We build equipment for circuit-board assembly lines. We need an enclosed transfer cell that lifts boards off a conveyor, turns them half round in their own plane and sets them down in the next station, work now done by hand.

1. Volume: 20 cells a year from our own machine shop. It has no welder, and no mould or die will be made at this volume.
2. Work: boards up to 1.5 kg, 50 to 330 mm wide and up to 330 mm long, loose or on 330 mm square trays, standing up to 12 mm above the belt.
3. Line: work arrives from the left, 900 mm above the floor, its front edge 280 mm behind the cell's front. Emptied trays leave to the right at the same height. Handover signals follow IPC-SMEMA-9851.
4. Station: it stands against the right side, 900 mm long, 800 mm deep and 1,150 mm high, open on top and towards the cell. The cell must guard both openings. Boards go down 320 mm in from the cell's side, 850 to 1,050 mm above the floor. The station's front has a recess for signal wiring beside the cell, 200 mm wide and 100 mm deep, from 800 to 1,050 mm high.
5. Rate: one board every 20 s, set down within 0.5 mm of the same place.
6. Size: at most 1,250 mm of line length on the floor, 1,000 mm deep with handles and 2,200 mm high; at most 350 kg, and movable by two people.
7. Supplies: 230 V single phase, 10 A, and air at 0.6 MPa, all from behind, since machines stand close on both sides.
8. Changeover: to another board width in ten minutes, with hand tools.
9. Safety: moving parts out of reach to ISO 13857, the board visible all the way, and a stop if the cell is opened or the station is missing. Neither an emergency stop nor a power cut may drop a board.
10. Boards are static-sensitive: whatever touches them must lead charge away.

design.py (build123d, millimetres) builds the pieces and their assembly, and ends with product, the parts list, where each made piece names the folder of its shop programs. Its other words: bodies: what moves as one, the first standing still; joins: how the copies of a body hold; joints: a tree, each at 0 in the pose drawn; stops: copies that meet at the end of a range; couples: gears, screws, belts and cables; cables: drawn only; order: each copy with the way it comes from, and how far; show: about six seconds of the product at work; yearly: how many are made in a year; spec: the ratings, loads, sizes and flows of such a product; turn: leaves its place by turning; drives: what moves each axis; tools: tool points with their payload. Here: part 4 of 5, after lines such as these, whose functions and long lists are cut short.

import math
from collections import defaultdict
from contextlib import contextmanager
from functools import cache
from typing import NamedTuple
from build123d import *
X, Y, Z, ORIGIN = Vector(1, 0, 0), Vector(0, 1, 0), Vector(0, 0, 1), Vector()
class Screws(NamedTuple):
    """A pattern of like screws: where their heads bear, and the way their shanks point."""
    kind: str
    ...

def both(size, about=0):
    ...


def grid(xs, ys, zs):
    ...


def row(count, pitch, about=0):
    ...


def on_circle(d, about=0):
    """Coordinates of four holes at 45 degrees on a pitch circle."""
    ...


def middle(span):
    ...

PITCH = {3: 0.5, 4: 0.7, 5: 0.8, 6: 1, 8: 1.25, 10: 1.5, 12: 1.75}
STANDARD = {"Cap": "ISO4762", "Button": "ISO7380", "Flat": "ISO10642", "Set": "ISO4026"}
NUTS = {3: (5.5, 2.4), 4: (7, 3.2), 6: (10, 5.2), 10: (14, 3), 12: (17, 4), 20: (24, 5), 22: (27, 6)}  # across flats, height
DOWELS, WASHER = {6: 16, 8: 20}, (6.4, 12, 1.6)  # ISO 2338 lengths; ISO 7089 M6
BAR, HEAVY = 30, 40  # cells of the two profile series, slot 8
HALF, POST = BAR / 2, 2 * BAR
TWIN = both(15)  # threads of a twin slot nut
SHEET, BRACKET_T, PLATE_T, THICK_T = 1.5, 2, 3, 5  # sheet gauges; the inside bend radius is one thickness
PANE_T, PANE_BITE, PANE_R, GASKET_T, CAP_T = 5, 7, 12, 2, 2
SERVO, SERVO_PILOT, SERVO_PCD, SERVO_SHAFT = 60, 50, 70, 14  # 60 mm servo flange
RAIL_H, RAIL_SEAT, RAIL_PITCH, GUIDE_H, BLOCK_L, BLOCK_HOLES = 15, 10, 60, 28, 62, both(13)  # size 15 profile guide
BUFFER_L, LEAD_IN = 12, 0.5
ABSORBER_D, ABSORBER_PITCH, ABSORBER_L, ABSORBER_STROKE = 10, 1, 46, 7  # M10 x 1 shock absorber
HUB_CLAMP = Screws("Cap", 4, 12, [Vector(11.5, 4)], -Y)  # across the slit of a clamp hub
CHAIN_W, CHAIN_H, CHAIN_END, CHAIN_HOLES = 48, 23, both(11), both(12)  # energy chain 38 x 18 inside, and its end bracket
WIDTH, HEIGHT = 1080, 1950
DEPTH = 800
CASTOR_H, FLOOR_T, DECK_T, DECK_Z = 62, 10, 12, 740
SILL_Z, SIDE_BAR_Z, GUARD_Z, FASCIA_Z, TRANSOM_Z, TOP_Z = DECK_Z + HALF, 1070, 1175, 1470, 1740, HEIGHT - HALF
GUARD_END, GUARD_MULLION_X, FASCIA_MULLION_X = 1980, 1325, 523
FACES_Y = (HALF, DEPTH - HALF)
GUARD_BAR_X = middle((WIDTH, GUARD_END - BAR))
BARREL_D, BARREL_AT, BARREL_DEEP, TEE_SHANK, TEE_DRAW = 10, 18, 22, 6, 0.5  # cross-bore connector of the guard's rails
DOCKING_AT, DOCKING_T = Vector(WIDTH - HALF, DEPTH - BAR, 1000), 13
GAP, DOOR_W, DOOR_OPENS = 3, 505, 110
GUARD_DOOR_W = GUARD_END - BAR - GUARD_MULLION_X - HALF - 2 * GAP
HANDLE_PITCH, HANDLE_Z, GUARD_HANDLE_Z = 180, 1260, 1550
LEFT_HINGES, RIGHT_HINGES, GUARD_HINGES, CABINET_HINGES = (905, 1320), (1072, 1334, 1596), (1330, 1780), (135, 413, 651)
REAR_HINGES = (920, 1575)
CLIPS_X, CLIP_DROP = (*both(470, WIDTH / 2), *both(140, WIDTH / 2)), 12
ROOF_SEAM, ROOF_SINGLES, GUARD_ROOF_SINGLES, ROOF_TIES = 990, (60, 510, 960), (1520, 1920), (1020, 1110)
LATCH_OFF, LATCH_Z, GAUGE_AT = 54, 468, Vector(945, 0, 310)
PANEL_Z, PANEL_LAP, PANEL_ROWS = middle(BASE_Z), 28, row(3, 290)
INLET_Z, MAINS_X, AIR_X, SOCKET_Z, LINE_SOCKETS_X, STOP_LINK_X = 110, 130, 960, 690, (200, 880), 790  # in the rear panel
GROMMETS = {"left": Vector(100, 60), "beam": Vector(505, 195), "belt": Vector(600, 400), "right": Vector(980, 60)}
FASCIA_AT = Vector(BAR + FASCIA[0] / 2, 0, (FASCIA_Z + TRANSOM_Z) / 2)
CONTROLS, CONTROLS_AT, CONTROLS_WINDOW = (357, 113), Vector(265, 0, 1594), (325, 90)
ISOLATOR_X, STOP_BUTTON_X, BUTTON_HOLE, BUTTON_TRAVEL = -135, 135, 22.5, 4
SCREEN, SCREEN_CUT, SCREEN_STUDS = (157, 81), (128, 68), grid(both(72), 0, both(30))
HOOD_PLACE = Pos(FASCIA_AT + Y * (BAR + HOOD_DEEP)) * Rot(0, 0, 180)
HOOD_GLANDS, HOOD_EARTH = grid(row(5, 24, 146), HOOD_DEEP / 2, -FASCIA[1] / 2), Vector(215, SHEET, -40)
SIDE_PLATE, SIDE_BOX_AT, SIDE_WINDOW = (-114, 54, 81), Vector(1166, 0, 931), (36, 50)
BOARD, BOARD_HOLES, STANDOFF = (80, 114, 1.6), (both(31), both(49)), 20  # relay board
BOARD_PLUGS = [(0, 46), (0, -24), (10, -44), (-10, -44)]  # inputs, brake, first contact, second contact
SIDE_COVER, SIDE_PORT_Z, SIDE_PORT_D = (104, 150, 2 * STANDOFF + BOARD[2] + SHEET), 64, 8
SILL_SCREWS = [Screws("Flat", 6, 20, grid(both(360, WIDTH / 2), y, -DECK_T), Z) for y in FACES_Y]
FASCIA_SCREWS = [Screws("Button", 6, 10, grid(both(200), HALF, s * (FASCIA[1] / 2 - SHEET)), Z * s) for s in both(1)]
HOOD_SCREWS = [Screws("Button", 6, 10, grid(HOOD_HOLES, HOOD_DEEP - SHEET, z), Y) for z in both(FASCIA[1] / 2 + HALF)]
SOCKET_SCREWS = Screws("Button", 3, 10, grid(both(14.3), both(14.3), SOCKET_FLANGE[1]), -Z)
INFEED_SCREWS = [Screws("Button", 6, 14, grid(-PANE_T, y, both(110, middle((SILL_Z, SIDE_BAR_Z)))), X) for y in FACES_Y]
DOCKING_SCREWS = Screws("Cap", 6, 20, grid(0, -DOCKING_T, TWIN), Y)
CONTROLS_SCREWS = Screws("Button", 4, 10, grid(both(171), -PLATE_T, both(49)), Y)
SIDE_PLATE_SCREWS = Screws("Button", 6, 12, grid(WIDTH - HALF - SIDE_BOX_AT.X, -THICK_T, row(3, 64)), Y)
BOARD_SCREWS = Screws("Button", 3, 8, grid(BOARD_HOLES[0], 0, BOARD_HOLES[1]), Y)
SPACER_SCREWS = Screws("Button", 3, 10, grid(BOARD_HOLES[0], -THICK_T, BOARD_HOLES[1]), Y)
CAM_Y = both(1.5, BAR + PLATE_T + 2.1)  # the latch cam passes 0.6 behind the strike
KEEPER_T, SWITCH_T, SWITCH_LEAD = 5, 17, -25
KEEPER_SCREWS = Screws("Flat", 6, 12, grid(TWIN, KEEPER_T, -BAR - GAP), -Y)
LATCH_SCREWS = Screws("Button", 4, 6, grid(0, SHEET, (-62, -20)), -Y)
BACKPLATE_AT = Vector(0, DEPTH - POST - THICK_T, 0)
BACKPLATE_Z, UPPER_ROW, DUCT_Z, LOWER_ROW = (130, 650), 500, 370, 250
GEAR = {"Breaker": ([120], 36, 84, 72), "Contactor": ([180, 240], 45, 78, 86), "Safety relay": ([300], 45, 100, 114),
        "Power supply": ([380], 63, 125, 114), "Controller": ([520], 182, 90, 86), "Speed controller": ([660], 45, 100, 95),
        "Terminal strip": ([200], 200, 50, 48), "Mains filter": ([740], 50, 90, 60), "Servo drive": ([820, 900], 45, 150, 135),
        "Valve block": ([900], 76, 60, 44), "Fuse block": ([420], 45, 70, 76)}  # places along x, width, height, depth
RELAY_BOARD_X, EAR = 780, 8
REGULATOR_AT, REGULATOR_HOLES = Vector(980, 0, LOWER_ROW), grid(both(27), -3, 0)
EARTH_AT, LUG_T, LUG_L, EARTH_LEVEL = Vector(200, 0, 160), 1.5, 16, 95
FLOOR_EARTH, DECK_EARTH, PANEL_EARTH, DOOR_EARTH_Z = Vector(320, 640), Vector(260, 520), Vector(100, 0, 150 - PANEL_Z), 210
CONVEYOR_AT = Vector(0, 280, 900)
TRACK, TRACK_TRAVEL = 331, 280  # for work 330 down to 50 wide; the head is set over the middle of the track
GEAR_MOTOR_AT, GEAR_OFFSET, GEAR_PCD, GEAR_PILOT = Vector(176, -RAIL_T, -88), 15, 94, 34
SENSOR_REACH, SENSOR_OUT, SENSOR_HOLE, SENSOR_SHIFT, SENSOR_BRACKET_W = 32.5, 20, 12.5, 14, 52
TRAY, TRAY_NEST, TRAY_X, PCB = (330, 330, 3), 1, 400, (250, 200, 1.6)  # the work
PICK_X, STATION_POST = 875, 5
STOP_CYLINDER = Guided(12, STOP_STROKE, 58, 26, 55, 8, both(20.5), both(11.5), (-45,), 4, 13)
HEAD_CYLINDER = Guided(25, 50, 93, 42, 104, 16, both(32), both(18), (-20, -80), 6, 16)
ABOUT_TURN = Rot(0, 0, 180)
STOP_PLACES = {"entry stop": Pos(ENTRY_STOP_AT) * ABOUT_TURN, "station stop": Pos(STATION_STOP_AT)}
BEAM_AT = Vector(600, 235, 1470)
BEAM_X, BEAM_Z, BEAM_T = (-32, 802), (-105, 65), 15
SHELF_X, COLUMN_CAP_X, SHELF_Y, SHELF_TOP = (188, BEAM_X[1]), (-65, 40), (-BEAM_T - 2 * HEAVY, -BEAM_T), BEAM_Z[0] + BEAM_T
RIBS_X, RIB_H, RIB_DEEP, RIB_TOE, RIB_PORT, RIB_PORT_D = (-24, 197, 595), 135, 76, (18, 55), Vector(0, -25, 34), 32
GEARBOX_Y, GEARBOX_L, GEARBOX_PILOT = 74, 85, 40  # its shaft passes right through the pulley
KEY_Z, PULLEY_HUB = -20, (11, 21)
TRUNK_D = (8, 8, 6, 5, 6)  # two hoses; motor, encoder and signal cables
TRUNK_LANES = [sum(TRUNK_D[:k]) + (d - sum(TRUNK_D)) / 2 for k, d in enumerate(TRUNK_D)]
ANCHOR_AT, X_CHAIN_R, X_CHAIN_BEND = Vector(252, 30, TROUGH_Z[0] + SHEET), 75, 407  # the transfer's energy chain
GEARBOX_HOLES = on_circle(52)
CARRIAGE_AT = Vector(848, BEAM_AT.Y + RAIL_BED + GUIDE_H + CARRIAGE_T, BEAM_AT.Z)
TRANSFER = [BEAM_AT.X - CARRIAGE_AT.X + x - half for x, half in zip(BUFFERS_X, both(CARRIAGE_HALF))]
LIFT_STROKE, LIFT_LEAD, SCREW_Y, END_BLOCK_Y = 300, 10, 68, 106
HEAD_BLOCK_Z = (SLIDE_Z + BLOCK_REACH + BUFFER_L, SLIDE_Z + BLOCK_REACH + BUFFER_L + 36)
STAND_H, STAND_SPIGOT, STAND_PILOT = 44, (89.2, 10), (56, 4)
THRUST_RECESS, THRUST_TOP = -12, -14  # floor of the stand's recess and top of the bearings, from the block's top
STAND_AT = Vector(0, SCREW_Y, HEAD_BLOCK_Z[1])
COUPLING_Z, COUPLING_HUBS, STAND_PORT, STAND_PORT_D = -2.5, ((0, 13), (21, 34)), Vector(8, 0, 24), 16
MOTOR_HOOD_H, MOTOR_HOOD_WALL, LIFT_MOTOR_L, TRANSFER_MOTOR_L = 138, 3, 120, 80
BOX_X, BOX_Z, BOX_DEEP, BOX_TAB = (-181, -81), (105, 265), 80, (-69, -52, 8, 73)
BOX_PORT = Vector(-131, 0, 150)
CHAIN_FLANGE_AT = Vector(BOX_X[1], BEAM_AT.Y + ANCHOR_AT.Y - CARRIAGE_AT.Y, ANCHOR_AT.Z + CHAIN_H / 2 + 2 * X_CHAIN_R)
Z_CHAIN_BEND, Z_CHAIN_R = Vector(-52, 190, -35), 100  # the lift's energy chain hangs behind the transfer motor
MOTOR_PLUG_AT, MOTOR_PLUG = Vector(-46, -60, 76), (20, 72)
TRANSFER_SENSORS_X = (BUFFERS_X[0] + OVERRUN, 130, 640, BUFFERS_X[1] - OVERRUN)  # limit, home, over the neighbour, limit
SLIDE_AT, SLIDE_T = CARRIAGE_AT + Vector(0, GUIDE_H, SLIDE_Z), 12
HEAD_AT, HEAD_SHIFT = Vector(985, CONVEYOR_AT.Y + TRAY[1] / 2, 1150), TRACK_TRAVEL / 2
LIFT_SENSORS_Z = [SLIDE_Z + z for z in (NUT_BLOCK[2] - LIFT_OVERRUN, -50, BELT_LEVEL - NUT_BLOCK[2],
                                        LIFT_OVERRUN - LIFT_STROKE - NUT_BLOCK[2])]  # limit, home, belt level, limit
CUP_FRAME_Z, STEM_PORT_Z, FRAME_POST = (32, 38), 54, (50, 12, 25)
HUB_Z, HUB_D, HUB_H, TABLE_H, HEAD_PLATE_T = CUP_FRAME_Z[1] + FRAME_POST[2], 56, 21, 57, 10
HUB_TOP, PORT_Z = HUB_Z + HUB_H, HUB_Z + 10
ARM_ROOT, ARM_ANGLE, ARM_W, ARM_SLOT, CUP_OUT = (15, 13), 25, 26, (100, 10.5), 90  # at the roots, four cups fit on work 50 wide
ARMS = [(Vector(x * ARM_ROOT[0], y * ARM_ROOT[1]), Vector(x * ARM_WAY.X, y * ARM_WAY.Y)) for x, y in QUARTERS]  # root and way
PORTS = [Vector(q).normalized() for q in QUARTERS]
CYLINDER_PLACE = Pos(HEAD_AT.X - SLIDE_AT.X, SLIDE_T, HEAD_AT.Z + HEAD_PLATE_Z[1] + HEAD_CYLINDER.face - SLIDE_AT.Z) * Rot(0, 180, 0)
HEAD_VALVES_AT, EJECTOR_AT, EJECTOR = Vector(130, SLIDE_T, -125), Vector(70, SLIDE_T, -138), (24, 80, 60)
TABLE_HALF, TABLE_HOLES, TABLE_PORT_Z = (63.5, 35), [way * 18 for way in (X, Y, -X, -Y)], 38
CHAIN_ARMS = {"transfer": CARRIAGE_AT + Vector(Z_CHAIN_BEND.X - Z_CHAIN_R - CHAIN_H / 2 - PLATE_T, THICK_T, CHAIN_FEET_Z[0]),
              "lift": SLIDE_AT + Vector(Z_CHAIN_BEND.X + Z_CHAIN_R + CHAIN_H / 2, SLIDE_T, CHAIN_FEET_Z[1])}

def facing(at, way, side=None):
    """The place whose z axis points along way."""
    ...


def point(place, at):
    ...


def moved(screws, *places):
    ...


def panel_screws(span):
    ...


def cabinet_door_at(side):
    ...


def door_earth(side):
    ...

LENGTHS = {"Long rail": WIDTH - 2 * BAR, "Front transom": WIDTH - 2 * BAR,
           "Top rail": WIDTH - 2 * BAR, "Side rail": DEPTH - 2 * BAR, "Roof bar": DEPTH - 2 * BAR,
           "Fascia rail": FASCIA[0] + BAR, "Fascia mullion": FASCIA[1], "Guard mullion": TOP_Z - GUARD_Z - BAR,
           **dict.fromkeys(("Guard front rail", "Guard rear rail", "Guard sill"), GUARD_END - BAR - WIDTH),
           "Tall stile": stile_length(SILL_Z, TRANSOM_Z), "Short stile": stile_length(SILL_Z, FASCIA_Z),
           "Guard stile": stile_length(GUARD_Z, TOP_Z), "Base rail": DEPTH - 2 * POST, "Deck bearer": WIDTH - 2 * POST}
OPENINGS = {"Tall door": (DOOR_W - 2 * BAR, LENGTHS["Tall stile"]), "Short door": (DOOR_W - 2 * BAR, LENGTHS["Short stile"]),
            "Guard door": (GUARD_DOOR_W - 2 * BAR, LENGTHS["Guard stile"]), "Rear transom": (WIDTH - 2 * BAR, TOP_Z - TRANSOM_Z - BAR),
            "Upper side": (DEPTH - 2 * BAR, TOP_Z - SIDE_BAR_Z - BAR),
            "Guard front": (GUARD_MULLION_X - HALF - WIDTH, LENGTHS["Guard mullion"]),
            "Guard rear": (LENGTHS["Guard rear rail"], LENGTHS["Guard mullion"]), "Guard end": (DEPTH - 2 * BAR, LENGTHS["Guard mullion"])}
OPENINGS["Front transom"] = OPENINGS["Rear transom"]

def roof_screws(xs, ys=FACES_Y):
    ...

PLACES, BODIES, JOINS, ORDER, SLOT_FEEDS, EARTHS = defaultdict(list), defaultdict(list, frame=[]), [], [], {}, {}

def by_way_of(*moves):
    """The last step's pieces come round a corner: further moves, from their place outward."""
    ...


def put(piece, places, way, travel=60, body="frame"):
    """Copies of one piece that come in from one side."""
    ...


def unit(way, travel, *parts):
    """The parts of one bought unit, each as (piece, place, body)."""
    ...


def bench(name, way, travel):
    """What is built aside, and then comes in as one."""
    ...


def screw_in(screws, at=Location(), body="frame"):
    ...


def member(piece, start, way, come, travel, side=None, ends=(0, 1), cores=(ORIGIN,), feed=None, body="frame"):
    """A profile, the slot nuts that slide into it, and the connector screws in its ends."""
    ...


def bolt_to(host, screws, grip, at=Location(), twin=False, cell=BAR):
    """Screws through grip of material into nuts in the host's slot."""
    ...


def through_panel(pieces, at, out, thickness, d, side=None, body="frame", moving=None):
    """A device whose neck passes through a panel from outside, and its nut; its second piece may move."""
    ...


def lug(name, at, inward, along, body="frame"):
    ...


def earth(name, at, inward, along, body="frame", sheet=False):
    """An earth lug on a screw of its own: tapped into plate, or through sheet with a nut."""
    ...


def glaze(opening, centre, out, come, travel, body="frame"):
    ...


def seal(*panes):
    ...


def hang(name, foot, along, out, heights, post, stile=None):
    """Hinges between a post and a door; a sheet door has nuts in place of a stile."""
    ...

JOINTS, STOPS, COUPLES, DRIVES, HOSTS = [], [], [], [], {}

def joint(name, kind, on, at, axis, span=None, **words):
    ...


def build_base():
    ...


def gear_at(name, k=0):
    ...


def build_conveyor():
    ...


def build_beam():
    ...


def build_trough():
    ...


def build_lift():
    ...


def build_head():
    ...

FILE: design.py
def build_chamber():
    sides, front, rear = (HALF, WIDTH - HALF), *FACES_Y
    for y, screws in zip(FACES_Y, SILL_SCREWS):
        bolt_to(member("Long rail", Vector(BAR, y, SILL_Z), X, Z, 60), screws, DECK_T, Pos(Z * DECK_Z))
    for x, come in zip(sides, (-X, X)):
        member("Side rail", Vector(x, BAR, SILL_Z), Y, come, 60)
    posts = zip(("Front left post", "Rear left post", "Right post", "Right post"), grid(sides, FACES_Y, DECK_Z))
    HOSTS["posts"] = [member(piece, p, Z, Z, 60, ends=()) for piece, p in posts]
    with bench("lower side rail", Z, HEIGHT + BAR - SIDE_BAR_Z):
        member("Side rail", Vector(HALF, BAR, SIDE_BAR_Z), Y, Z, 60)
    panes = [glaze("Upper side", Vector(HALF, DEPTH / 2, (SIDE_BAR_Z + TOP_Z) / 2), -X, Z, HEIGHT - SIDE_BAR_Z)]
    with bench("upper side rail", Z, POST):
        member("Side rail", Vector(HALF, BAR, TOP_Z), Y, Z, 60)
    put("Lower side pane", ORIGIN, -X)
    for post, screws in zip(HOSTS["posts"], INFEED_SCREWS):
        put("Washer M6", [facing(p, -X) for p in screws.seats], -X)
        bolt_to(post, screws, PANE_T + WASHER[2], Pos(-WASHER[2], 0, 0))
    put("Docking switch", DOCKING_AT, -Y)
    bolt_to(HOSTS["posts"][3], DOCKING_SCREWS, DOCKING_T, Pos(DOCKING_AT), twin=True)
    with bench("right rail", Z, POST):
        member("Side rail", Vector(sides[1], BAR, TOP_Z), Y, Z, 60)
    with bench("fascia", Z, HEIGHT + BAR - FASCIA_Z):
        member("Fascia mullion", Vector(FASCIA_MULLION_X, front, FASCIA_Z + HALF), Z, Z, 60)
        HOSTS["fascia rail"] = member("Fascia rail", Vector(BAR, front, FASCIA_Z), X, -X, 60, ends=(0,))
        HOSTS["front transom"] = member("Front transom", Vector(BAR, front, TRANSOM_Z), X, X, 540)
        put("Fascia", FASCIA_AT, -Y)
        for host, screws in zip(("fascia rail", "front transom"), FASCIA_SCREWS):
            bolt_to(HOSTS[host], screws, SHEET, Pos(FASCIA_AT))
        build_controls()
    with bench("rear transom", Z, HEIGHT + BAR - TRANSOM_Z):
        HOSTS["rear transom"] = member("Long rail", Vector(BAR, rear, TRANSOM_Z), X, Z, 60)
    for opening, y, out in (("Front transom", front, -Y), ("Rear transom", rear, Y)):
        panes.append(glaze(opening, Vector(WIDTH / 2, y, (TRANSOM_Z + TOP_Z) / 2), out, Z, HEIGHT - TRANSOM_Z))
    with bench("roof frame", Z, 80):
        member("Roof bar", Vector(WIDTH / 2, BAR, TOP_Z), Y, Z, 60, cores=grid(both(HALF), 0, 0))
        HOSTS["top rails"] = [member("Top rail", Vector(BAR, y, TOP_Z), X, X, 570) for y in FACES_Y]
        clips = put("Pane clip", grid(CLIPS_X, front, TOP_Z - HALF), X, WIDTH)
    JOINS.extend([clip, "Front transom pane-1", "clamp"] for clip in clips)
    seal(*panes)


def build_guard():
    end, level, (front, rear) = GUARD_END - HALF, (GUARD_Z + TOP_Z) / 2, FACES_Y

    def rail(piece, y, z):
        """A key tightens its connector from the inside, with the panes in place too."""
        inward, start = Y if y == front else -Y, Vector(WIDTH, y, z)
        barrel = facing(start + X * BARREL_AT, inward, X)
        put("Tee connector", facing(start, inward, X), Z, HEIGHT + BAR - z)
        with bench(f"guard rail {len(PLACES['Tee connector'])}", X, 900):
            name = member(piece, start, X, X, 900, ends=(1,), feed=X)
            put("Connector barrel", barrel, inward, 40)
        put("Connector screw", barrel, inward, 40)
        return name

    rail("Guard sill", front, GUARD_Z)
    rail("Guard rear rail", rear, GUARD_Z)
    HOSTS["guard rails"] = [rail("Guard front rail", front, TOP_Z), rail("Guard rear rail", rear, TOP_Z)]
    panes = [glaze(opening, Vector(WIDTH + OPENINGS[opening][0] / 2, y, level), out, X, 920)
             for opening, y, out in (("Guard front", front, -Y), ("Guard rear", rear, Y))]
    with bench("guard mullion", X, 680):
        member("Guard mullion", Vector(GUARD_MULLION_X, front, GUARD_Z + HALF), Z, Z, 60)
    with bench("guard roof bar", X, 480):
        member("Side rail", Vector(GUARD_BAR_X, BAR, TOP_Z), Y, Z, 60)
    HOSTS["guard posts"] = [member("Guard post", Vector(end, y, GUARD_Z - HALF), Z, Z, 820, ends=()) for y in FACES_Y]
    with bench("guard end sill", -Z, POST):
        member("Side rail", Vector(end, BAR, GUARD_Z), Y, Z, 60)
    panes.append(glaze("Guard end", Vector(end, DEPTH / 2, level), X, Z, 800))
    with bench("guard end rail", Z, POST):
        member("Side rail", Vector(end, BAR, TOP_Z), Y, Z, 60)
    seal(*panes)
    caps = put("End cap", [facing(p, -Z, X) for p in grid(end, FACES_Y, GUARD_Z - HALF)], -Z)
    JOINS.extend([cap, post, "press"] for cap, post in zip(caps, HOSTS["guard posts"]))
    top = Pos(0, 0, HEIGHT)
    put("Roof", top, Z)
    put("Guard roof", top * Pos(ROOF_SEAM, 0, 0), Z)
    for y, main, guard in zip(FACES_Y, HOSTS["top rails"], HOSTS["guard rails"]):
        for host, singles, tie in zip((main, guard), (ROOF_SINGLES, GUARD_ROOF_SINGLES), ROOF_TIES):
            bolt_to(host, roof_screws(singles, y), SHEET, top)
            bolt_to(host, roof_screws([tie + t for t in TWIN], y), SHEET, top, twin=True)


def build_controls():
    at, face = Pos(CONTROLS_AT), CONTROLS_AT - Y * PLATE_T
    put("Control plate", at, -Y)
    screw_in(CONTROLS_SCREWS, at)
    JOINS.append([*unit(-Y, 60, ("Touch panel", at), ("Touch screen", at)), "glue"])  # bonded by its maker
    earthed, *others = (s + Y * (PLATE_T + SHEET) for s in CONTROLS_SCREWS.seats)
    lug("fascia", CONTROLS_AT + earthed, Y, -Z)
    put("Nut M4", [at * facing(p, Y, Z) for p in (*SCREEN_STUDS, earthed + Y * LUG_T, *others)], Y, 40)
    for x, pieces, kind, span in ((ISOLATOR_X, ("Isolator", "Isolator knob"), "hinge", [-90, 0]),
                                  (STOP_BUTTON_X, ("Emergency stop", "Stop button"), "slide", [0, BUTTON_TRAVEL])):
        name = pieces[1].lower()
        joint(name, kind, "frame", face + X * x, Y, span, holds_by=through_panel(pieces, face + X * x, -Y, PLATE_T, 22, X, moving=name))
        put(f"{pieces[0]} contacts", facing(face + X * x, -Y, X), Y, 40)
    with bench("fascia cover", Y, 60):
        put("Fascia cover", HOOD_PLACE, Y, 40)
        put("Cover gland", [HOOD_PLACE * facing(p, -Z, Y) for p in HOOD_GLANDS], -Z, 30)
        put("Gland nut", [HOOD_PLACE * facing(p + Z * SHEET, Z, Y) for p in HOOD_GLANDS], Z, 30)
        by_way_of(Y * -60)
        earth("cover", point(HOOD_PLACE, HOOD_EARTH), -Y, -Z, sheet=True)
    for host, screws in zip(("fascia rail", "front transom"), HOOD_SCREWS):
        bolt_to(HOSTS[host], screws, SHEET, HOOD_PLACE)


def build_side_box():
    box, corners = Pos(SIDE_BOX_AT), grid(BOARD_HOLES[0], 0, BOARD_HOLES[1])
    cover = box * Pos(0, SIDE_COVER[2], 0) * ABOUT_TURN
    put("Side plate", box, -Y)
    bolt_to(HOSTS["posts"][2], SIDE_PLATE_SCREWS, THICK_T, box)
    screw_in(SPACER_SCREWS, box)
    put("Spacer", [box * facing(p, Y) for p in corners], Y)
    put("Relay board", box * facing(Y * (STANDOFF + BOARD[2]), -Y, X), Y)
    put("Stud spacer", [box * facing(p + Y * (STANDOFF + BOARD[2]), Y) for p in corners], Y)
    put("Side cover", cover, Y)
    put("Side grommet", [cover * facing(Z * z, Y) for z in both(SIDE_PORT_Z)], Y, 20)
    screw_in(BOARD_SCREWS, cover)


def build_door(name, kind, hinge_x, along, out, low, high, hinges, post, lintel):
    """A glazed door between the rails at low and high; along points from its hinges to its handle."""
    rail, width, handle_z = ("Guard door rail", GUARD_DOOR_W, GUARD_HANDLE_Z) if kind == "Guard" else ("Door rail", DOOR_W, HANDLE_Z)
    foot = Vector(hinge_x, DEPTH * (out == Y), 0) + along * (GAP / 2)

    def spot(across, z, deep=HALF):
        return foot + along * (GAP / 2 + across) - out * deep + Z * z

    catch = facing(spot(width - POST, high, BAR), Z, Z.cross(out))
    switch, = put("Door switch", catch, -out, 30)
    by_way_of(Z * -80, out * 200)
    bolt_to(lintel, Screws("Cap", 6, 25, grid(TWIN, SWITCH_T, 0), -Y), SWITCH_T, catch, twin=True)
    by_way_of(Z * -80, out * 200)
    with bench(name, out, 60):
        hinge_stile = member(f"{kind} stile", spot(HALF, low + BAR + GAP + HALF), Z, Z, 60, body=name)
        glazing = glaze(f"{kind} door", spot(width / 2, (low + high) / 2), out, along, 40, name)
        lock_stile = member(f"{kind} stile", spot(width - HALF, low + BAR + GAP + HALF), Z, along, 40, body=name)
        for z in (low + BAR + GAP, high - BAR - GAP):
            bar = member(rail, spot(CAP_T, z), along, along, width + BAR, ends=(), body=name)
            for across, way in ((CAP_T, -along), (width - CAP_T, along)):
                JOINS.append([*put("End cap", facing(spot(across, z), way, Z), way, 20, name), bar, "press"])
        seal(glazing)
        keeper, = put("Door keeper", catch, -out, 30, name)
        bolt_to(bar, KEEPER_SCREWS, KEEPER_T, catch, twin=True)
        grip = facing(spot(width - HALF, handle_z, 0), Z, Z.cross(out))
        ends = [("Handle post", grip * Rot(0, turn, 0) * Pos(0, 0, HANDLE_PITCH / 2), name) for turn in (0, 180)]
        unit(out, 40, ("Handle bar", grip, name), *ends)
        bolt_to(lock_stile, Screws("Cap", 6, 20, grid(0, -12, both(HANDLE_PITCH / 2)), Y), 12, grip)
    hinge, leaves = hang(name, foot, along, out, hinges, post, hinge_stile)
    JOINTS.append(hinge)
    STOPS.extend([{"joint": name, "at": 0, "between": [keeper, switch]}, {"joint": name, "at": DOOR_OPENS, "between": leaves}])
    return point(catch, (0, SWITCH_T, SWITCH_LEAD))


def fit_services():
    for piece, x, z, d in (("Mains gland", MAINS_X, INLET_Z, 20), ("Air inlet", AIR_X, INLET_Z, 20), ("Stop link socket", STOP_LINK_X, SOCKET_Z, 12)):
        through_panel([piece], Vector(x, DEPTH + SHEET, z), Y, SHEET, d)
    sockets = [facing(p, Y, X) for p in grid(LINE_SOCKETS_X, DEPTH + SHEET, SOCKET_Z)]
    screws = moved(SOCKET_SCREWS, *sockets)
    put("Line socket", sockets, Y)
    screw_in(screws)
    put("Nut M3", [facing((p.X, DEPTH, p.Z), -Y) for p in screws.seats], -Y, 30)

def close_cabinet():
    front_left, rear_left, front_right, rear_right = HOSTS["base posts"]
    for side, name, post in ((-1, "left cabinet door", front_left), (1, "right cabinet door", front_right)):
        latch, lever = Pos(WIDTH / 2 + side * LATCH_OFF, 0, LATCH_Z), name.replace("door", "latch")
        open_side = (Y * 100, X * (side * WIDTH / 2))
        with bench(name, -Y, 60):
            door, = put(name.capitalize(), cabinet_door_at(side), -Y, 60, name)
            earth(name, cabinet_door_at(side) + door_earth(side), X * -side, -Z, name, sheet=True)
            clip = facing(cabinet_door_at(side) + door_earth(side) - Z * 2 * LUG_L, -Z, Y * side)
            JOINS.append([*put("Cable clip", clip, X * -side, 30, name), door, "glue"])
        hinge, leaves = hang(name, X * (WIDTH / 2 + side * (WIDTH / 2 - POST - GAP / 2)), X * -side, -Y, CABINET_HINGES, post)
        pair = unit(-Y, 60, ("Latch housing", latch, name), ("Latch lever", latch, lever))
        screw_in(LATCH_SCREWS, latch, name)
        by_way_of(*open_side)
        put("Latch cam", latch * Rot(0, 180 * (side > 0), 0), Y, 20, lever)
        by_way_of(*open_side)
        screw_in(Screws("Button", 4, 8, [Y * CAM_Y[1]], -Y), latch, lever)
        by_way_of(*open_side)
        JOINTS.append({**hinge, "after": {lever: 90}})
        joint(lever, "hinge", name, latch.position, Y * -side, [0, 90], holds_by=pair)
        STOPS.extend([{"joint": name, "at": 0, "between": [door, "Strike plate-1"]}, {"joint": name, "at": DOOR_OPENS, "between": leaves}])
    JOINS.append([*through_panel(("Gauge", "Gauge dial"), GAUGE_AT, -Y, SHEET, 20, X, name), "glue"])  # the dial comes fixed in its case
    by_way_of(*open_side)
    walls = {"left panel": ("Side panel", Vector(0, DEPTH / 2), -X, DEPTH, (rear_left, front_left)),
             "right panel": ("Side panel", Vector(WIDTH, DEPTH / 2), X, DEPTH, (front_right, rear_right)),
             "rear panel": ("Rear panel", Vector(WIDTH / 2, DEPTH), Y, WIDTH, (rear_right, rear_left))}
    for name, (piece, centre, out, span, posts) in walls.items():
        place = facing(centre + Z * PANEL_Z, Z, Z.cross(out))
        with bench(name, out, 80):
            put(piece, place, out)
            earth(name, point(place, PANEL_EARTH), -out, -Z, sheet=True)
            if out == Y:
                fit_services()
        for post, screws in zip(posts, panel_screws(span)):
            bolt_to(post, screws, SHEET, place)


build_base()
build_conveyor()
build_beam()
build_trough()
build_lift()
build_head()
build_chamber()
build_guard()
build_side_box()
SWITCHES = [
    build_door("guard door", "Guard", GUARD_END - BAR, -X, -Y, GUARD_Z, TOP_Z, GUARD_HINGES, HOSTS["guard posts"][0], HOSTS["guard rails"][0]),
    build_door("right door", "Tall", WIDTH - BAR, -X, -Y, SILL_Z, TRANSOM_Z, RIGHT_HINGES, HOSTS["posts"][2], HOSTS["front transom"]),
    build_door("left door", "Short", BAR, X, -Y, SILL_Z, FASCIA_Z, LEFT_HINGES, HOSTS["posts"][0], HOSTS["fascia rail"]),
    build_door("rear left door", "Tall", BAR, X, Y, SILL_Z, TRANSOM_Z, REAR_HINGES, HOSTS["posts"][1], HOSTS["rear transom"]),
    build_door("rear right door", "Tall", WIDTH - BAR, -X, Y, SILL_Z, TRANSOM_Z, REAR_HINGES, HOSTS["posts"][3], HOSTS["rear transom"])]
close_cabinet()
TRAY_AT = CONVEYOR_AT + Vector(TRAY_X, TRACK / 2, 0)
TRAY_FEED = PICK_X - TRAY_X
put("Board tray", TRAY_AT, -X, 620, "tray")
joint("tray", "slide", "frame", TRAY_AT, X, [0, 900], loose=True)
WORK_AT = TRAY_AT + Z * (TRAY[2] - TRAY_NEST + PCB[2])
PICK = PICK_X - HEAD_AT.X  # 21 from the stop and 9 short of the limit switch
PLACE, LIFT_TOP = TRANSFER[1] + TRANSFER[0] - PICK, -20
CARRY = Vector(PLACE - PICK, 0, HEAD_AT.Z + LIFT_TOP - WORK_AT.Z)
put("Work board", WORK_AT, Z, 8, "work")
by_way_of(X * -620)
joint("work", "turn-slide", "tray", WORK_AT, CARRY.normalized(), [0, CARRY.length], about=Z, loose=True, after={"work.slide": CARRY.length / 2})

# ================================================================ cables and hoses
# Ties hold the fixed runs to the profiles; they are left off
CABLES = []
POWER, SIGNAL, AIR, EARTH = "black rubber", "#3c3e46 rubber", "#3d55a0 plastic", "#c2ab55 plastic"


def cable(d, finish, *route):
    """A cable through corners that are rounded to four diameters; a body's name says what carries the corners after it."""
    body, corners = "frame", []
    for item in route:
        if isinstance(item, str):
            body = item
        elif not corners or (Vector(item) - corners[-1][1]).length > 1:
            corners.append((body, Vector(item)))
    ways = [(b - a).normalized() for (_, a), (_, b) in zip(corners, corners[1:])]
    through = [[*corners[0], ways[0]]]
    for (body, corner), before, after in zip(corners[1:], ways, ways[1:]):
        lead = max(4 * d * math.tan(math.radians(before.get_angle(after) / 2)), d)
        through += [[body, corner - before * lead, before], [body, corner + after * lead, after]]
    CABLES.append({"d": d, "finish": finish, "through": [*through, [*corners[-1], ways[-1]]]})


def terminal(name, dx=0, deep=30, k=0, side=1):
    """A terminal in the top (1) or bottom (-1) face of a device on the backplate."""
    return gear_at(name, k) + Vector(dx, -deep, side * GEAR[name][2] / 2)


def socket_pins(x):
    return Vector(x, DEPTH + SHEET - 18, SOCKET_Z)


def energy_chain(fixed, moving, way, radius, lines):
    """A chain between two (body, place, tangent point of the bend), and its lines as (diameter, finish, lane, route in, route out)."""
    (home, start, low), (body, end, high) = fixed, moving

    def along(lane):
        return [[on, p + Y * lane, heads] for on, p, heads in (
            (home, start, way), (body, low, way), (body, (low + high) / 2 + way * radius, (high - low).normalized()), (body, high, -way), (body, end, -way))]

    CABLES.extend({"d": CHAIN_H, "finish": "black plastic", "through": along(lane)} for lane in row(3, (CHAIN_W - CHAIN_H) / 2))
    for d, finish, lane, before, after in lines:
        cable(d, finish, home, *before, start + Y * lane)
        CABLES[-1]["through"] += along(lane)[1:]
        if after:
            cable(d, finish, body, end + Y * lane, *after)
            tail = CABLES.pop()["through"]
            CABLES[-1]["through"] += tail[1:]


def to_cabinet(gate, lane, height, end):
    """From a height above a grommet, down one of its lanes and under the deck to a terminal."""
    x, y, _ = GROMMETS[gate] + Vector(lane)
    level = 650 - len(CABLES) % 5 * 8
    run = [(x, end.Y, level)] if abs(end.X - x) > 70 else []
    return [(x, y, height), (x, y, level), *run, (end.X, end.Y, level), end]


def to_valves(gate, lane, height, port):
    end = gear_at("Valve block") + Vector(port % 3 * 22 - 22, -GEAR["Valve block"][3], 20 - port // 3 * 18)
    return [*to_cabinet(gate, lane, height, end - Y * (130 + 12 * (port // 3))), end]


def out_of_cover(at, k, post):
    """From a device behind the fascia down through the cover's gland k, and behind the door's top rail to the post."""
    gland, level = point(HOOD_PLACE, HOOD_GLANDS[-1 - k]), FASCIA_Z - BAR
    return [at, at - Z * min((at.Z - gland.Z) / 4, 20), gland + Z * 22, (gland.X, gland.Y, level), post + Z * level]


def wire_cabinet():
    def link(d, deep, a, b):
        start, end = (terminal(name, dx, deep, k, 1 if gear_at(name).Z < DUCT_Z else -1) for name, k, dx in (a, b))
        cable(d, POWER if d > 4 else SIGNAL, start, (start.X, start.Y, DUCT_Z), (end.X, end.Y, DUCT_Z), end)

    inlet = terminal("Terminal strip", MAINS_X - gear_at("Terminal strip").X, 34, side=-1)
    cable(8, POWER, (MAINS_X, DEPTH + POST, INLET_Z), (MAINS_X, inlet.Y, INLET_Z), inlet)
    link(5, 14, ("Terminal strip", 0, -20), ("Breaker", 0, 0))
    link(5, 20, ("Mains filter", 0, 0), ("Contactor", 0, 0))
    link(5, 14, ("Mains filter", 0, 0), ("Power supply", 0, 20))
    link(5, 26, ("Contactor", 0, 0), ("Contactor", 1, 0))
    link(5, 32, ("Contactor", 1, 0), ("Servo drive", 0, 0))
    link(5, 38, ("Contactor", 1, 0), ("Servo drive", 1, 0))
    link(5, 44, ("Contactor", 1, 0), ("Fuse block", 0, 20))
    link(5, 36, ("Fuse block", 0, 20), ("Speed controller", 0, 0))
    link(4, 44, ("Power supply", 0, -20), ("Fuse block", 0, 0))
    link(4, 50, ("Fuse block", 0, 0), ("Controller", 0, -60))
    link(4, 26, ("Fuse block", 0, -20), ("Safety relay", 0, 0))
    link(4, 36, ("Safety relay", 0, 0), ("Valve block", 0, -20))
    link(4, 32, ("Safety relay", 0, 20), ("Controller", 0, -80))
    link(4, 20, ("Safety relay", 0, 20), ("Servo drive", 0, -20))
    link(4, 14, ("Safety relay", 0, 20), ("Servo drive", 1, -20))
    link(4, 53, ("Safety relay", 0, -20), ("Contactor", 0, 0))
    link(4, 50, ("Safety relay", 0, 0), ("Contactor", 1, 0))
    link(4, 50, ("Controller", 0, 60), ("Servo drive", 0, 0))
    link(4, 53, ("Controller", 0, 40), ("Servo drive", 1, 0))
    link(4, 26, ("Controller", 0, 80), ("Valve block", 0, 20))
    board = BACKPLATE_AT + Vector(RELAY_BOARD_X, -STANDOFF - BOARD[2], LOWER_ROW)
    starts = [terminal(name, dx, deep, k, -1) for name, dx, deep, k in
              (("Safety relay", 14, 80, 0), ("Controller", 20, 30, 0), ("Servo drive", 14, 80, 1), ("Speed controller", 14, 30, 0))]
    for (x, z), start in zip([*((x, BOARD_PLUGS[0][1]) for x in (5, -5)), *BOARD_PLUGS[1::2]], starts):
        out = board + Vector(x, -110, z)
        cable(4, SIGNAL, start, start - Z * 22, (start.X, out.Y, start.Z - 22), (start.X, out.Y, out.Z), out, board + Vector(x, -10, z))
    for x, end in zip((*LINE_SOCKETS_X, STOP_LINK_X), (terminal("Controller", -84, 56), terminal("Controller", 84, 56), terminal("Safety relay", 0, 70))):
        cable(5, SIGNAL, socket_pins(x), (x, end.Y, SOCKET_Z), (end.X, end.Y, SOCKET_Z), end)
    body, feed = BACKPLATE_AT + REGULATOR_AT - Y * 25, gear_at("Valve block") + Vector(GEAR["Valve block"][1] / 2, -25)
    cable(8, AIR, (AIR_X, DEPTH + SHEET - 20, INLET_Z), (AIR_X, body.Y, INLET_Z), (body.X + 56, body.Y, INLET_Z), body + X * 56, body + X * 20)
    cable(8, AIR, body - X * 20, feed)
    cable(4, AIR, body - Y * 20, body - Y * 400, (990, 150, 130), "right cabinet door", GAUGE_AT + Y * 80, GAUGE_AT + Y * 20)


def wire_earths():
    def low(at, shift=ORIGIN):
        return Vector(at.X, at.Y, EARTH_LEVEL) + shift

    cable(3, EARTH, terminal("Terminal strip", 0, 6, side=-1), EARTHS["backplate"])
    floor, deck, fascia, cover = (EARTHS[name] for name in ("floor", "deck", "fascia", "cover"))
    cable(3, EARTH, cover, (cover.X, cover.Y, fascia.Z - 18), fascia - Z * 18, fascia)
    gate = GROMMETS["left"] + Y * 2
    routes = [[*out_of_cover(fascia, 0, Vector(BAR + 4, gate.Y)), (BAR + 4, gate.Y, DECK_Z + 14), gate + Z * (DECK_Z + 14), low(gate)]]
    for name, inward in (("left cabinet door", X), ("right cabinet door", -X)):
        routes.append([name, EARTHS[name], EARTHS[name] - Z * 40, "frame", low(EARTHS[name], inward * 70 + Y * 70)])
    for name, inward in (("left panel", X), ("right panel", -X), ("rear panel", -Y)):
        routes.append([EARTHS[name], low(EARTHS[name]), low(EARTHS[name], inward * 130)])
    routes += [[deck, deck + Y * 30, low(deck, Y * 30), low(deck, Y * 60)], [floor, floor - X * 20]]
    for k, route in enumerate(routes):
        end = terminal("Terminal strip", 12 * k - 36, 14 + 2 * k, side=-1)
        cable(3, EARTH, *route, (end.X, route[-1].Y, EARTH_LEVEL), low(end), end)


def wire_chamber():
    def from_fascia(d, finish, at, k, lane, end):
        post, foot = Vector(42 + lane[0] / 2, GROMMETS["left"].Y + lane[1]), DECK_Z + 48 + lane[0]
        cable(d, finish, *out_of_cover(CONTROLS_AT + Vector(at), k, post), post + Z * foot, *to_cabinet("left", lane, foot, end))

    from_fascia(6, POWER, (ISOLATOR_X - 16, 42, -23), 1, (-8, -10), terminal("Breaker"))
    from_fascia(6, POWER, (ISOLATOR_X + 4, 42, -23), 2, (8, -10), terminal("Mains filter"))
    from_fascia(5, SIGNAL, (-50, 22, 1 - SCREEN_CUT[1] / 2), 3, (-8, -2), terminal("Controller", -70))
    from_fascia(4, SIGNAL, (STOP_BUTTON_X, 44, -23), 4, (8, -2), terminal("Safety relay", -10))
    guard, right, left, rear_left, rear_right = SWITCHES
    inside, behind = FACES_Y[0] + 50, FACES_Y[1] - 50
    cable(4, SIGNAL, guard, (guard.X, inside, guard.Z), (WIDTH - HALF, inside, guard.Z), (WIDTH - HALF, inside, right.Z),
          (right.X + 8, inside, right.Z), right + X * 8)
    cable(4, SIGNAL, right - X * 8, (right.X - 8, inside, right.Z), (WIDTH / 2, inside, right.Z), (WIDTH / 2, inside, left.Z), (left.X + 8, inside, left.Z), left + X * 8)
    cable(4, SIGNAL, left - X * 8, (left.X - 8, inside + 6, left.Z), (46, inside + 6, left.Z), (46, inside + 6, DECK_Z + 30),
          *to_cabinet("left", (8, 6), DECK_Z + 30, terminal("Safety relay", 0)))
    dock = DOCKING_AT + Vector(0, -DOCKING_T / 2, 30)
    cable(4, SIGNAL, dock, (dock.X, dock.Y, rear_right.Z), (dock.X - POST, behind, rear_right.Z), (rear_right.X + 8, behind, rear_right.Z), rear_right + X * 8)
    cable(4, SIGNAL, rear_right, (rear_right.X, behind, rear_right.Z), (rear_left.X + 8, behind, rear_left.Z), rear_left + X * 8)
    cable(4, SIGNAL, rear_left - X * 8, (rear_left.X - 8, behind, rear_left.Z), (34, behind, rear_left.Z), (34, behind, TOP_Z), (34, inside + 22, TOP_Z),
          (34, inside + 22, DECK_Z + 22), *to_cabinet("left", (-8, 6), DECK_Z + 22, terminal("Safety relay", 10)))
    port, gate = SIDE_BOX_AT + Vector(0, STANDOFF - 6, SIDE_PORT_Z), GROMMETS["right"]
    cable(4, SIGNAL, (port.X, port.Y, SIDE_BOX_AT.Z + BOARD_PLUGS[0][1]), port, (port.X, gate.Y + 8, port.Z),
          (WIDTH - 40, gate.Y + 8, port.Z), (WIDTH - 40, gate.Y + 8, DECK_Z + 30),
          *to_cabinet("right", (0, 8), DECK_Z + 30, terminal("Controller", 70)))
    for side, (u, v) in zip((1, -1), BOARD_PLUGS[2:]):
        y, z, level, pins = gate.Y - 4 + 2 * side, SIDE_BOX_AT.Z - SIDE_PORT_Z, 656 + 2 * side, socket_pins(LINE_SOCKETS_X[1] + 6 * side)
        cable(2, SIGNAL, (port.X + u, port.Y, SIDE_BOX_AT.Z + v), (port.X + side, port.Y, z), (port.X + side, y, z), (WIDTH - 40, y, z),
              (WIDTH - 40, y, DECK_Z + 30), (gate.X, y, DECK_Z + 30), (gate.X, y, level), (pins.X, DEPTH / 2, level), pins - Y * 100, pins)


def wire_conveyor():
    low = DECK_Z + 20
    motor = CONVEYOR_AT + GEAR_MOTOR_AT + Vector(-38, -95)
    cable(6, POWER, motor, motor - X * 34, *to_cabinet("left", (4, 14), low + 15, terminal("Speed controller")))
    for k, place in enumerate(PLACES["Tray sensor"]):
        tail = place.position - Z * 14
        cable(3, SIGNAL, tail, (tail.X, tail.Y, low), *to_cabinet("belt", (8 * k - 8, 6), low, terminal("Controller", -56 + 10 * k)))
    for k, z in enumerate((-12, -40)):
        port = point(Pos(CONVEYOR_AT) * STOP_PLACES["station stop"], (-STOP_CYLINDER.width / 2, 13, z))
        bend = port - X * (30 - 10 * k)
        cable(4, AIR, port, bend, (bend.X, bend.Y, low), *to_valves("belt", (8 * k - 4, -6), low, k))
        port = point(Pos(CONVEYOR_AT) * STOP_PLACES["entry stop"], (-8 + 4 * k, STOP_CYLINDER.thick, z + 8 * k))
        bend = port - Y * (30 - 10 * k)
        cable(4, AIR, port, bend, (bend.X, bend.Y, low), *to_valves("left", (-3 - 6 * k, 14), low, 2 + k))


def wire_robot():
    gate, eye = GROMMETS["beam"], BEAM_AT + Vector(0, -BEAM_T, SHELF_TOP) + RIB_PORT
    left_rib, middle_rib, right_rib = (eye + X * x for x in RIBS_X)
    trunk = [(AIR, (5, -7), 4), (AIR, (-5, -7), 5), (POWER, (8, 2), terminal("Servo drive", 0, 90, 1)),
             (SIGNAL, (0, 2), terminal("Servo drive", 0, 60, 1)), (SIGNAL, (-8, 2), terminal("Controller", 20))]
    anchor, flange, lines = BEAM_AT + ANCHOR_AT + Z * (CHAIN_H / 2), CARRIAGE_AT + CHAIN_FLANGE_AT, []
    for y, d, (finish, lane, end) in zip(TRUNK_LANES, TRUNK_D, trunk):
        shift = Vector(0, lane[1], -lane[0])
        route = [anchor + Vector(-36, y), *(eye + shift + Vector(x, 0, z) for x, z in ((174, 124), (118, 4), (55, -18))),
                 left_rib + shift + X * 22, *(to_valves if finish == AIR else to_cabinet)("beam", lane, eye.Z + shift.Z, end)]
        lines.append((d, finish, y, route[::-1], [flange + Y * y]))
    low, high = grid(BEAM_AT.X + X_CHAIN_BEND, anchor.Y, (anchor.Z, flange.Z))
    energy_chain(("frame", anchor + X * CHAIN_END[1], low), ("transfer", flange + X * 10, high), X, X_CHAIN_R, lines)
    for k, x in enumerate(TRANSFER_SENSORS_X):
        tail = BEAM_AT + Vector(x, HEAVY / 2 + SENSOR_REACH - 14, -1.5 * HEAVY - SENSOR_OUT)
        end = terminal("Controller", 36 + 10 * k) if k in (1, 2) else terminal("Servo drive", 6 * k - 9)
        if k < 3:
            bend = tail - Y * (14 + 8 * k)
            cable(3, SIGNAL, tail, bend, (gate.X - 12 + 6 * k, bend.Y, tail.Z), *to_cabinet("beam", (6 * k - 12, 9), tail.Z, end))
        else:
            sag = [p + Y * 9 for p in ((eye + X * x - Z * 24), right_rib + X * 25, right_rib - X * 25, right_rib + Vector(-110, 0, -28), middle_rib + Vector(70, 0, -28),
                                       middle_rib + X * 20, left_rib + X * 30)]
            cable(3, POWER, tail, *sag, *to_cabinet("beam", (8, 9), eye.Z, end))
    for k, (d, finish) in enumerate(((6, POWER), (5, SIGNAL))):
        plug = BEAM_AT + Vector(-40, GEARBOX_Y + GEARBOX_L + TRANSFER_MOTOR_L - 19, 12 * k - 6)
        cable(d, finish, plug, (gate.X + 4 - 8 * k, plug.Y, plug.Z), *to_cabinet("beam", (4 - 8 * k, 16), plug.Z, terminal("Servo drive", 0, 90 - 30 * k)))


def wire_lift():
    stand, port = CARRIAGE_AT + STAND_AT, CARRIAGE_AT + BOX_PORT
    for k, d in enumerate(TRUNK_D[2:4]):
        motor, plug = stand + Vector(34, 12 * k - 6, STAND_H + LIFT_MOTOR_L - 9), stand + MOTOR_PLUG_AT + Y * (6 * k - 3)
        arch, socket = motor + Vector(50, 0, 36), CARRIAGE_AT + Vector(BOX_X[1] - 15, 6 * k - 24, BOX_Z[1])
        cable(d, POWER, "transfer", motor, motor + Z * 36, arch, (arch.X, plug.Y, plug.Z), plug + X * MOTOR_PLUG[1])
        cable(d, POWER, "transfer", plug, plug - X * 16, socket + Z * 18, socket)
    for k, z in enumerate(LIFT_SENSORS_Z):
        tail, socket = CARRIAGE_AT + Vector(0, END_BLOCK_Y + SHEET + 14, z), port + Vector(4 * k - 6, 0, -6)
        cable(3, SIGNAL, "transfer", tail, tail + Y * 16, *([(tail.X - 40, tail.Y + 16, socket.Z - 60)] if z < 0 else []), (socket.X, tail.Y + 16, socket.Z), socket)
    valves, ejector, (width, height, depth) = SLIDE_AT + HEAD_VALVES_AT, SLIDE_AT + EJECTOR_AT, GEAR["Valve block"][1:]
    first, last = (point(HOSTS[f"{body} chain end"], (CHAIN_END[1], 0, CHAIN_H / 2)) for body in CHAIN_ARMS)
    ends = [(AIR, ejector + Vector(0, 40, EJECTOR[1] / 2)), (AIR, valves + Vector(-30, 30, height / 2)), (SIGNAL, valves + Vector(-15, 20, height / 2))]
    lines = []
    for lane, (finish, end) in zip(row(3, 7), ends):
        socket, top = port + Vector(lane, 0, 4), first.Z + 84
        lines.append((6, finish, lane, [socket, socket + Y * 60, (socket.X, socket.Y + 60, top), (first.X, first.Y + lane, top)],
                      [last + Vector(0, lane, 58), (end.X, end.Y, last.Z + 58), end]))
    low, high = (CARRIAGE_AT + Z_CHAIN_BEND + X * x for x in both(Z_CHAIN_R))
    energy_chain(("transfer", first, low), ("lift", last, high), -Z, Z_CHAIN_R, lines)
    cable(3, SIGNAL, "lift", valves + Vector(-width / 2, 20), Vector(ejector.X + EJECTOR[0] / 2, valves.Y + 20, valves.Z))
    for k in range(2):
        start = valves + Vector(15 * k, depth, -20)
        port = point(Pos(SLIDE_AT) * CYLINDER_PLACE, (0, HEAD_CYLINDER.thick, -35 - 60 * k))
        cable(4, AIR, "lift", start, start + Y * (32 - 8 * k), port + Y * (34 - 8 * k), port)
    feeds = [(4, valves + Vector(30, depth, 0)), (6, ejector + Vector(0, EJECTOR[2], -25)), (4, valves + Vector(30, depth, 15))]
    for y, (d, start) in zip(row(3, 16), feeds):  # a bow gives slack for the cylinder's stroke and the centring
        port = HEAD_AT + Vector(TABLE_HALF[0], y, HUB_TOP + TABLE_PORT_Z)
        out, bow = port + X * (4 * d + 4), valves.Y + 85
        cable(d, AIR, "lift", start, (start.X, bow, start.Z), (out.X, bow, start.Z), (out.X, bow + 110 + y, start.Z), "centring", out + Z * 60, out, port)
    cable(4, AIR, "centring", HEAD_AT + Z * (HUB_TOP + TABLE_PORT_Z - 4), HEAD_AT + Z * (HUB_TOP + 12))
    for out, (root, way) in zip(PORTS, ARMS):
        cable(4, AIR, "turn", *(HEAD_AT + Z * PORT_Z + out * (HUB_D / 2 + r) for r in (12, 19)),
              *(HEAD_AT + Z * STEM_PORT_Z + root + way * (CUP_OUT - r) for r in (30, 4)))


wire_cabinet()
wire_earths()
wire_chamber()
wire_conveyor()
wire_robot()
wire_lift()


# ================================================================ parts list
def threads(d, starts, way, depth, male=False, pitch=None):
    return [{"male": male, "d": d, "pitch": pitch or PITCH[d], "from": s, "to": s + way * depth} for s in (starts if isinstance(starts, list) else [starts])]


def made(material, finish, *names):
    return {name: {"folder": name.lower().replace(" ", "_"), "material": material, "finish": finish} for name in names}


def bought(name, finish, grams, tapped=None, **words):
    return {"bought": name, "finish": finish, "grams": grams, **({"threads": tapped} if tapped else {}), **words}


def fine(d, start, way, depth, male=True):
    """The fine thread of a panel device or its nut."""
    return threads(d, start, way, depth, male, 1.5 if d >= 20 else 1)


def clamp_thread(span):
    return threads(HUB_CLAMP.d, Vector(HUB_CLAMP.seats[0].X, -0.5, middle(span)), -Y, 10)


BLACK, GREY, WHITE, YELLOW, RED = "black plastic", "#9a9da3 plastic", "#d6d6d0 paint", "#e3b50f plastic", "#8e1418 plastic"
HINGE, HANDLE, LATCH = "die-cast hinge 60 x 56 with 110 degree stop", "profile handle, 180 centres", "lockable quarter-turn lever latch with detent and cam"
GUIDE, ROLLER, CASTOR = "profile guide HGH15CA with wipers", "ball-bearing belt roller 20 x 6 on M6 stud", "swivel castor 48 mm with M10 stem, 120 kg"
X_SERVO, Z_SERVO = "AC servo motor 230 V 200 W 0.64 N m with 17-bit encoder", "AC servo motor 230 V 400 W 1.27 N m with brake and 17-bit encoder"
GEARBOX, GEAR_MOTOR = "planetary gearbox size 60, 5:1, with clamp collet and keyed shaft for 900 N radial", "speed-control gear motor 230 V 25 W, 15:1"
BALL_SCREW, LEAD_SCREW, THRUST = "ball screw 20 x 10 with flanged nut", "lead screw Tr12x2 with bronze nut", "angular-contact bearing pair 7002 DB, sealed"
HEAD_AIR, STOP_AIR = "guided air cylinder 25 x 50 with throttles and reed switches", "guided air cylinder 12 x 20 with throttles and reed switches"
ROTARY, CUP, IDLER = "air rotary actuator size 30, 180 degrees, with outside shock absorbers for 0.8 J", "dissipative suction cup 20 mm on sprung stem", "idler pulley 20-5M-16 with ball bearings"
ISOLATOR, E_STOP, PANEL = "rotary isolator 230 V 20 A, two poles", "latching emergency stop button 22 mm, two break contacts", "touch panel 4.6 inch 24 V 3 W"
GAUGE, DUCT = "panel pressure gauge 1 MPa", "slotted wiring duct 40 x 60 with lid"
CONNECTOR, LINK_ROLLER = "cross-bore profile connector with T-head for slot 8", "ball-bearing belt roller 20 x 15 on M6 stud"
X_CHAIN, Z_CHAIN = (f"energy chain 38 x 18, radius {r}, {long} long, with end brackets" for r, long in ((X_CHAIN_R, 610), (Z_CHAIN_R, 630)))

PIECES = {
    **made("aluminium 6063-T6", "#c3c5ca aluminium", *LENGTHS, "Base post", "Base mullion", "Front left post", "Rear left post", "Right post",
           "Guard post", "Door rail", "Guard door rail", "Main column", "Side column", "Brace", "Beam profile"),
    **made("aluminium 6061-T6", "aluminium", "Fixed rail", "Moving rail", "Conveyor back", "Belt pulley", "Beam plate", "Shelf", "Column cap", "Rib",
           "Drive cheek", "Drive plate", "Idler block", "Carriage plate", "Belt jaw", "Belt clamp", "Foot block", "Thrust block", "Motor stand",
           "Lift slide", "Nut block", "Head plate", "Vacuum hub", "Cup frame", "Frame post", "Nip guard", "Bearing retainer"),
    **made("aluminium 6061-T6", "black paint", "Deck", "Floor plate"),
    **made("aluminium 5052-H32", "aluminium", "Backplate", "Control plate", "Box bracket", "Lift cover", "Cable trough"),
    **made("aluminium 5052-H32", "#6f746c paint", "Roof"),
    **made("aluminium 5052-H32", WHITE, "Guard roof"),
    **made("mild steel S235", "zinc steel", "Brace plate", "Strike plate", "Nut strip", "Square shaft"),
    **made("stainless steel 304", "stainless steel", "Sensor bracket", "Trough bracket", "Chain bracket"),
    **made("steel DC01", WHITE, "Left cabinet door", "Right cabinet door", "Side panel", "Rear panel", "Fascia cover"),
    **made("steel DC01", "#6b6c75 paint", "Fascia"),
    **made("mild steel S235", "#30322a paint", "Side plate"),
    **made("steel DC01", "#30322a paint", "Side cover"),
    **made("PC", "clear", "Lower side pane", *(f"{opening} pane" for opening in OPENINGS)),
    **made("acetal (POM), dissipative", "#3a3c44 plastic", "Guide cap", "Belt bed"),
    **made("acetal (POM), dissipative", "#c9a257 plastic", "Entry finger", "Station finger"),
    **made("PA12", "#85868e plastic", "Motor hood"),
    **made("FR4", "green", "Relay board"),
    **{f"{opening} gasket": bought(f"EPDM glazing strip for slot 8, {2 * sum(size):.0f} long", "#8b8d90 rubber", round(0.04 * sum(size)), material="rubber EPDM")
       for opening, size in OPENINGS.items()},
    **{name: {"bought": f"{STANDARD[name.split()[0]]} {name.split()[-1]}"} for name in PLACES if " screw M" in name},
    **{f"Bearing {size} {ring}": {"bought": f"BEARING {size}"} for size in (608, 6002, 6805) for ring in ("outer", "inner")},
    **{f"Nut M{d}": {"bought": f"ISO4032 M{d}"} for d in (3, 4, 6)},
    **{f"Dowel {d}x{length}": {"bought": f"ISO2338 {d}x{length}"} for d, length in DOWELS.items()},
    "Washer M6": {"bought": "ISO7089 M6"},
    "Cover gland": {"bought": "GLAND M12"},
    "Gland nut": {"bought": "ISO4035 M12x1.5"},
    **{f"Nut M{d}": bought(f"panel nut M{d}, fine pitch", "zinc steel", d // 3, fine(d, ORIGIN, Z, NUTS[d][1], False)) for d in (10, 12, 20, 22)},
    "Foot nut": {"bought": "ISO4032 M12"},
    "Jack nut": {"bought": "ISO4032 M10"},
    "Slot nut": bought("slot nut M6 for slot 8, toothed to bite through anodising", "zinc steel", 8, threads(6, Z * 2, -Z, 7)),
    "Twin slot nut": bought("twin slot nut M6 for slot 8, toothed to bite through anodising", "zinc steel", 26, threads(6, grid(TWIN, 0, 2), -Z, 7)),
    "Spacer": bought("hexagon spacer M3 x 20, tapped through", "brass", 3, threads(3, ORIGIN, Z, STANDOFF)),
    "Stud spacer": bought("hexagon spacer M3 x 20 with stud", "brass", 4, threads(3, Z * STANDOFF, -Z, 10) + threads(3, ORIGIN, -Z, 6, True)),
    "Tee connector": bought(CONNECTOR, "zinc steel", 12),
    "Connector barrel": bought(CONNECTOR, "zinc steel", 8, threads(6, Z * HALF, -Z, HALF - 3)),
    "Connector screw": bought(CONNECTOR, "zinc steel", 2, threads(6, Z * (HALF - 1), -Z, 9, True)),
    "End cap": bought("profile end cap 30 x 30", BLACK, 3, material="LDPE"),
    "Earth lug": bought("tinned earth ring lug M4 with toothed lock washer", "nickel", 2),
    "Cable clip": bought("self-adhesive cable clip 3 mm", GREY, 1),
    "Side grommet": bought("cable grommet 8 mm", "black rubber", 1, material="rubber"),
    "Pane clip": bought("pane clip for slot 8", "#c8ccd0 plastic", 9),
    "Hinge frame leaf": bought(HINGE, "#a9adb0 paint", 55),
    "Hinge door leaf": bought(HINGE, "#a9adb0 paint", 48),
    "Handle post": bought(HANDLE, BLACK, 35),
    "Handle bar": bought(HANDLE, "#d9d9e2 paint", 70),
    "Latch housing": bought(LATCH, "chrome", 80, threads(4, [s - Y * SHEET for s in LATCH_SCREWS.seats], -Y, 6)),
    "Latch lever": bought(LATCH, "#7d8480 paint", 50, threads(4, Y * CAM_Y[1], -Y, 10)),
    "Latch cam": bought(LATCH, "zinc steel", 13),
    "Castor fork": bought(CASTOR, "zinc steel", 260, threads(10, Z * CASTOR_H, Z, 14, True)),
    "Castor wheel": bought(CASTOR, BLACK, 60),
    "Levelling foot": bought("levelling foot M12 x 100, pad 50", "zinc steel", 190, threads(12, Z * 16, Z, 84, True)),
    "Grommet": bought("cable grommet 50 mm", "black rubber", 9, material="rubber"),
    "Buffer": bought("urethane-faced stop screw M4, 10 x 12", "#c9a257 plastic", 4, threads(4, ORIGIN, -Z, 6, True)),
    "Shock absorber": bought("shock absorber M10 x 1, stroke 7, 5.9 J", "nickel", 24, fine(ABSORBER_D, Z * (BUFFER_L - ABSORBER_STROKE), -Z, ABSORBER_L)),
    "Transfer rail": bought(GUIDE, "steel", 1040),
    "Lift rail": bought(GUIDE, "steel", 655),
    "Guide block": bought(GUIDE, "steel", 180, threads(4, grid(BLOCK_HOLES, GUIDE_H, BLOCK_HOLES), -Y, 5)),
    "Transfer motor": bought(X_SERVO, "#26272b paint", 620),
    "Transfer rotor": bought(X_SERVO, "steel", 250),
    "Lift motor": bought(Z_SERVO, "#26272b paint", 1250),
    "Lift rotor": bought(Z_SERVO, "steel", 450),
    "Gearbox case": bought(GEARBOX, "aluminium", 620, threads(5, grid(GEARBOX_HOLES, GEARBOX_HOLES, 0), Z, 13)
                           + threads(5, grid(on_circle(SERVO_PCD), on_circle(SERVO_PCD), GEARBOX_L), -Z, 15)),
    "Gearbox output": bought(GEARBOX, "steel", 260),
    "Gearbox input": bought(GEARBOX, "steel", 120),
    "Transfer pulley": bought("steel timing pulley 20-5M-16, bore 14 with keyway and clamp hub", "steel", 150, clamp_thread(PULLEY_HUB)),
    "Parallel key": bought("parallel key DIN 6885 A 5 x 5 x 25", "steel", 5),
    "Transfer idler": bought(IDLER, "aluminium", 40),
    "Idler sleeve": bought(IDLER, "steel", 20),
    "Transfer belt": bought("steel-corded toothed belt 5M, 16 wide", "black rubber", 110, material="TPU"),
    "Ball screw": bought(BALL_SCREW, "steel", 1150, fine(15, Z * (HEAD_BLOCK_Z[1] + THRUST_TOP - 2), Z, COUPLING_Z - THRUST_TOP + 2)),
    "Ball nut": bought(BALL_SCREW, "steel", 340),
    "Thrust bearing outer": bought(THRUST, "steel", 42),
    "Thrust bearing inner": bought(THRUST, "steel", 20),
    "Locknut": bought("self-locking bearing nut M15x1", "blackened steel", 16, fine(15, ORIGIN, Z, 8, False)),
    "Coupling": bought("servo double-disc coupling 12 to 14 with clamp hubs, 6 N m", "aluminium", 70, [t for hub in COUPLING_HUBS for t in clamp_thread(hub)]),
    "Motor plug": bought("keyed in-line motor connector 230 V 10 A with brake and encoder pins", BLACK, 45),
    "Head cylinder": bought(HEAD_AIR, "aluminium", 900),

    "Head slide": bought(HEAD_AIR, "steel", 650, threads(6, grid(HEAD_CYLINDER.holes, HEAD_CYLINDER.thick / 2, HEAD_CYLINDER.face), -Z, 11)),
    "Stop cylinder": bought(STOP_AIR, "#4a4a4c paint", 190),
    "Stop slide": bought(STOP_AIR, "steel", 100, threads(4, grid(STOP_CYLINDER.holes, STOP_CYLINDER.thick / 2, STOP_CYLINDER.face), -Z, 8)),
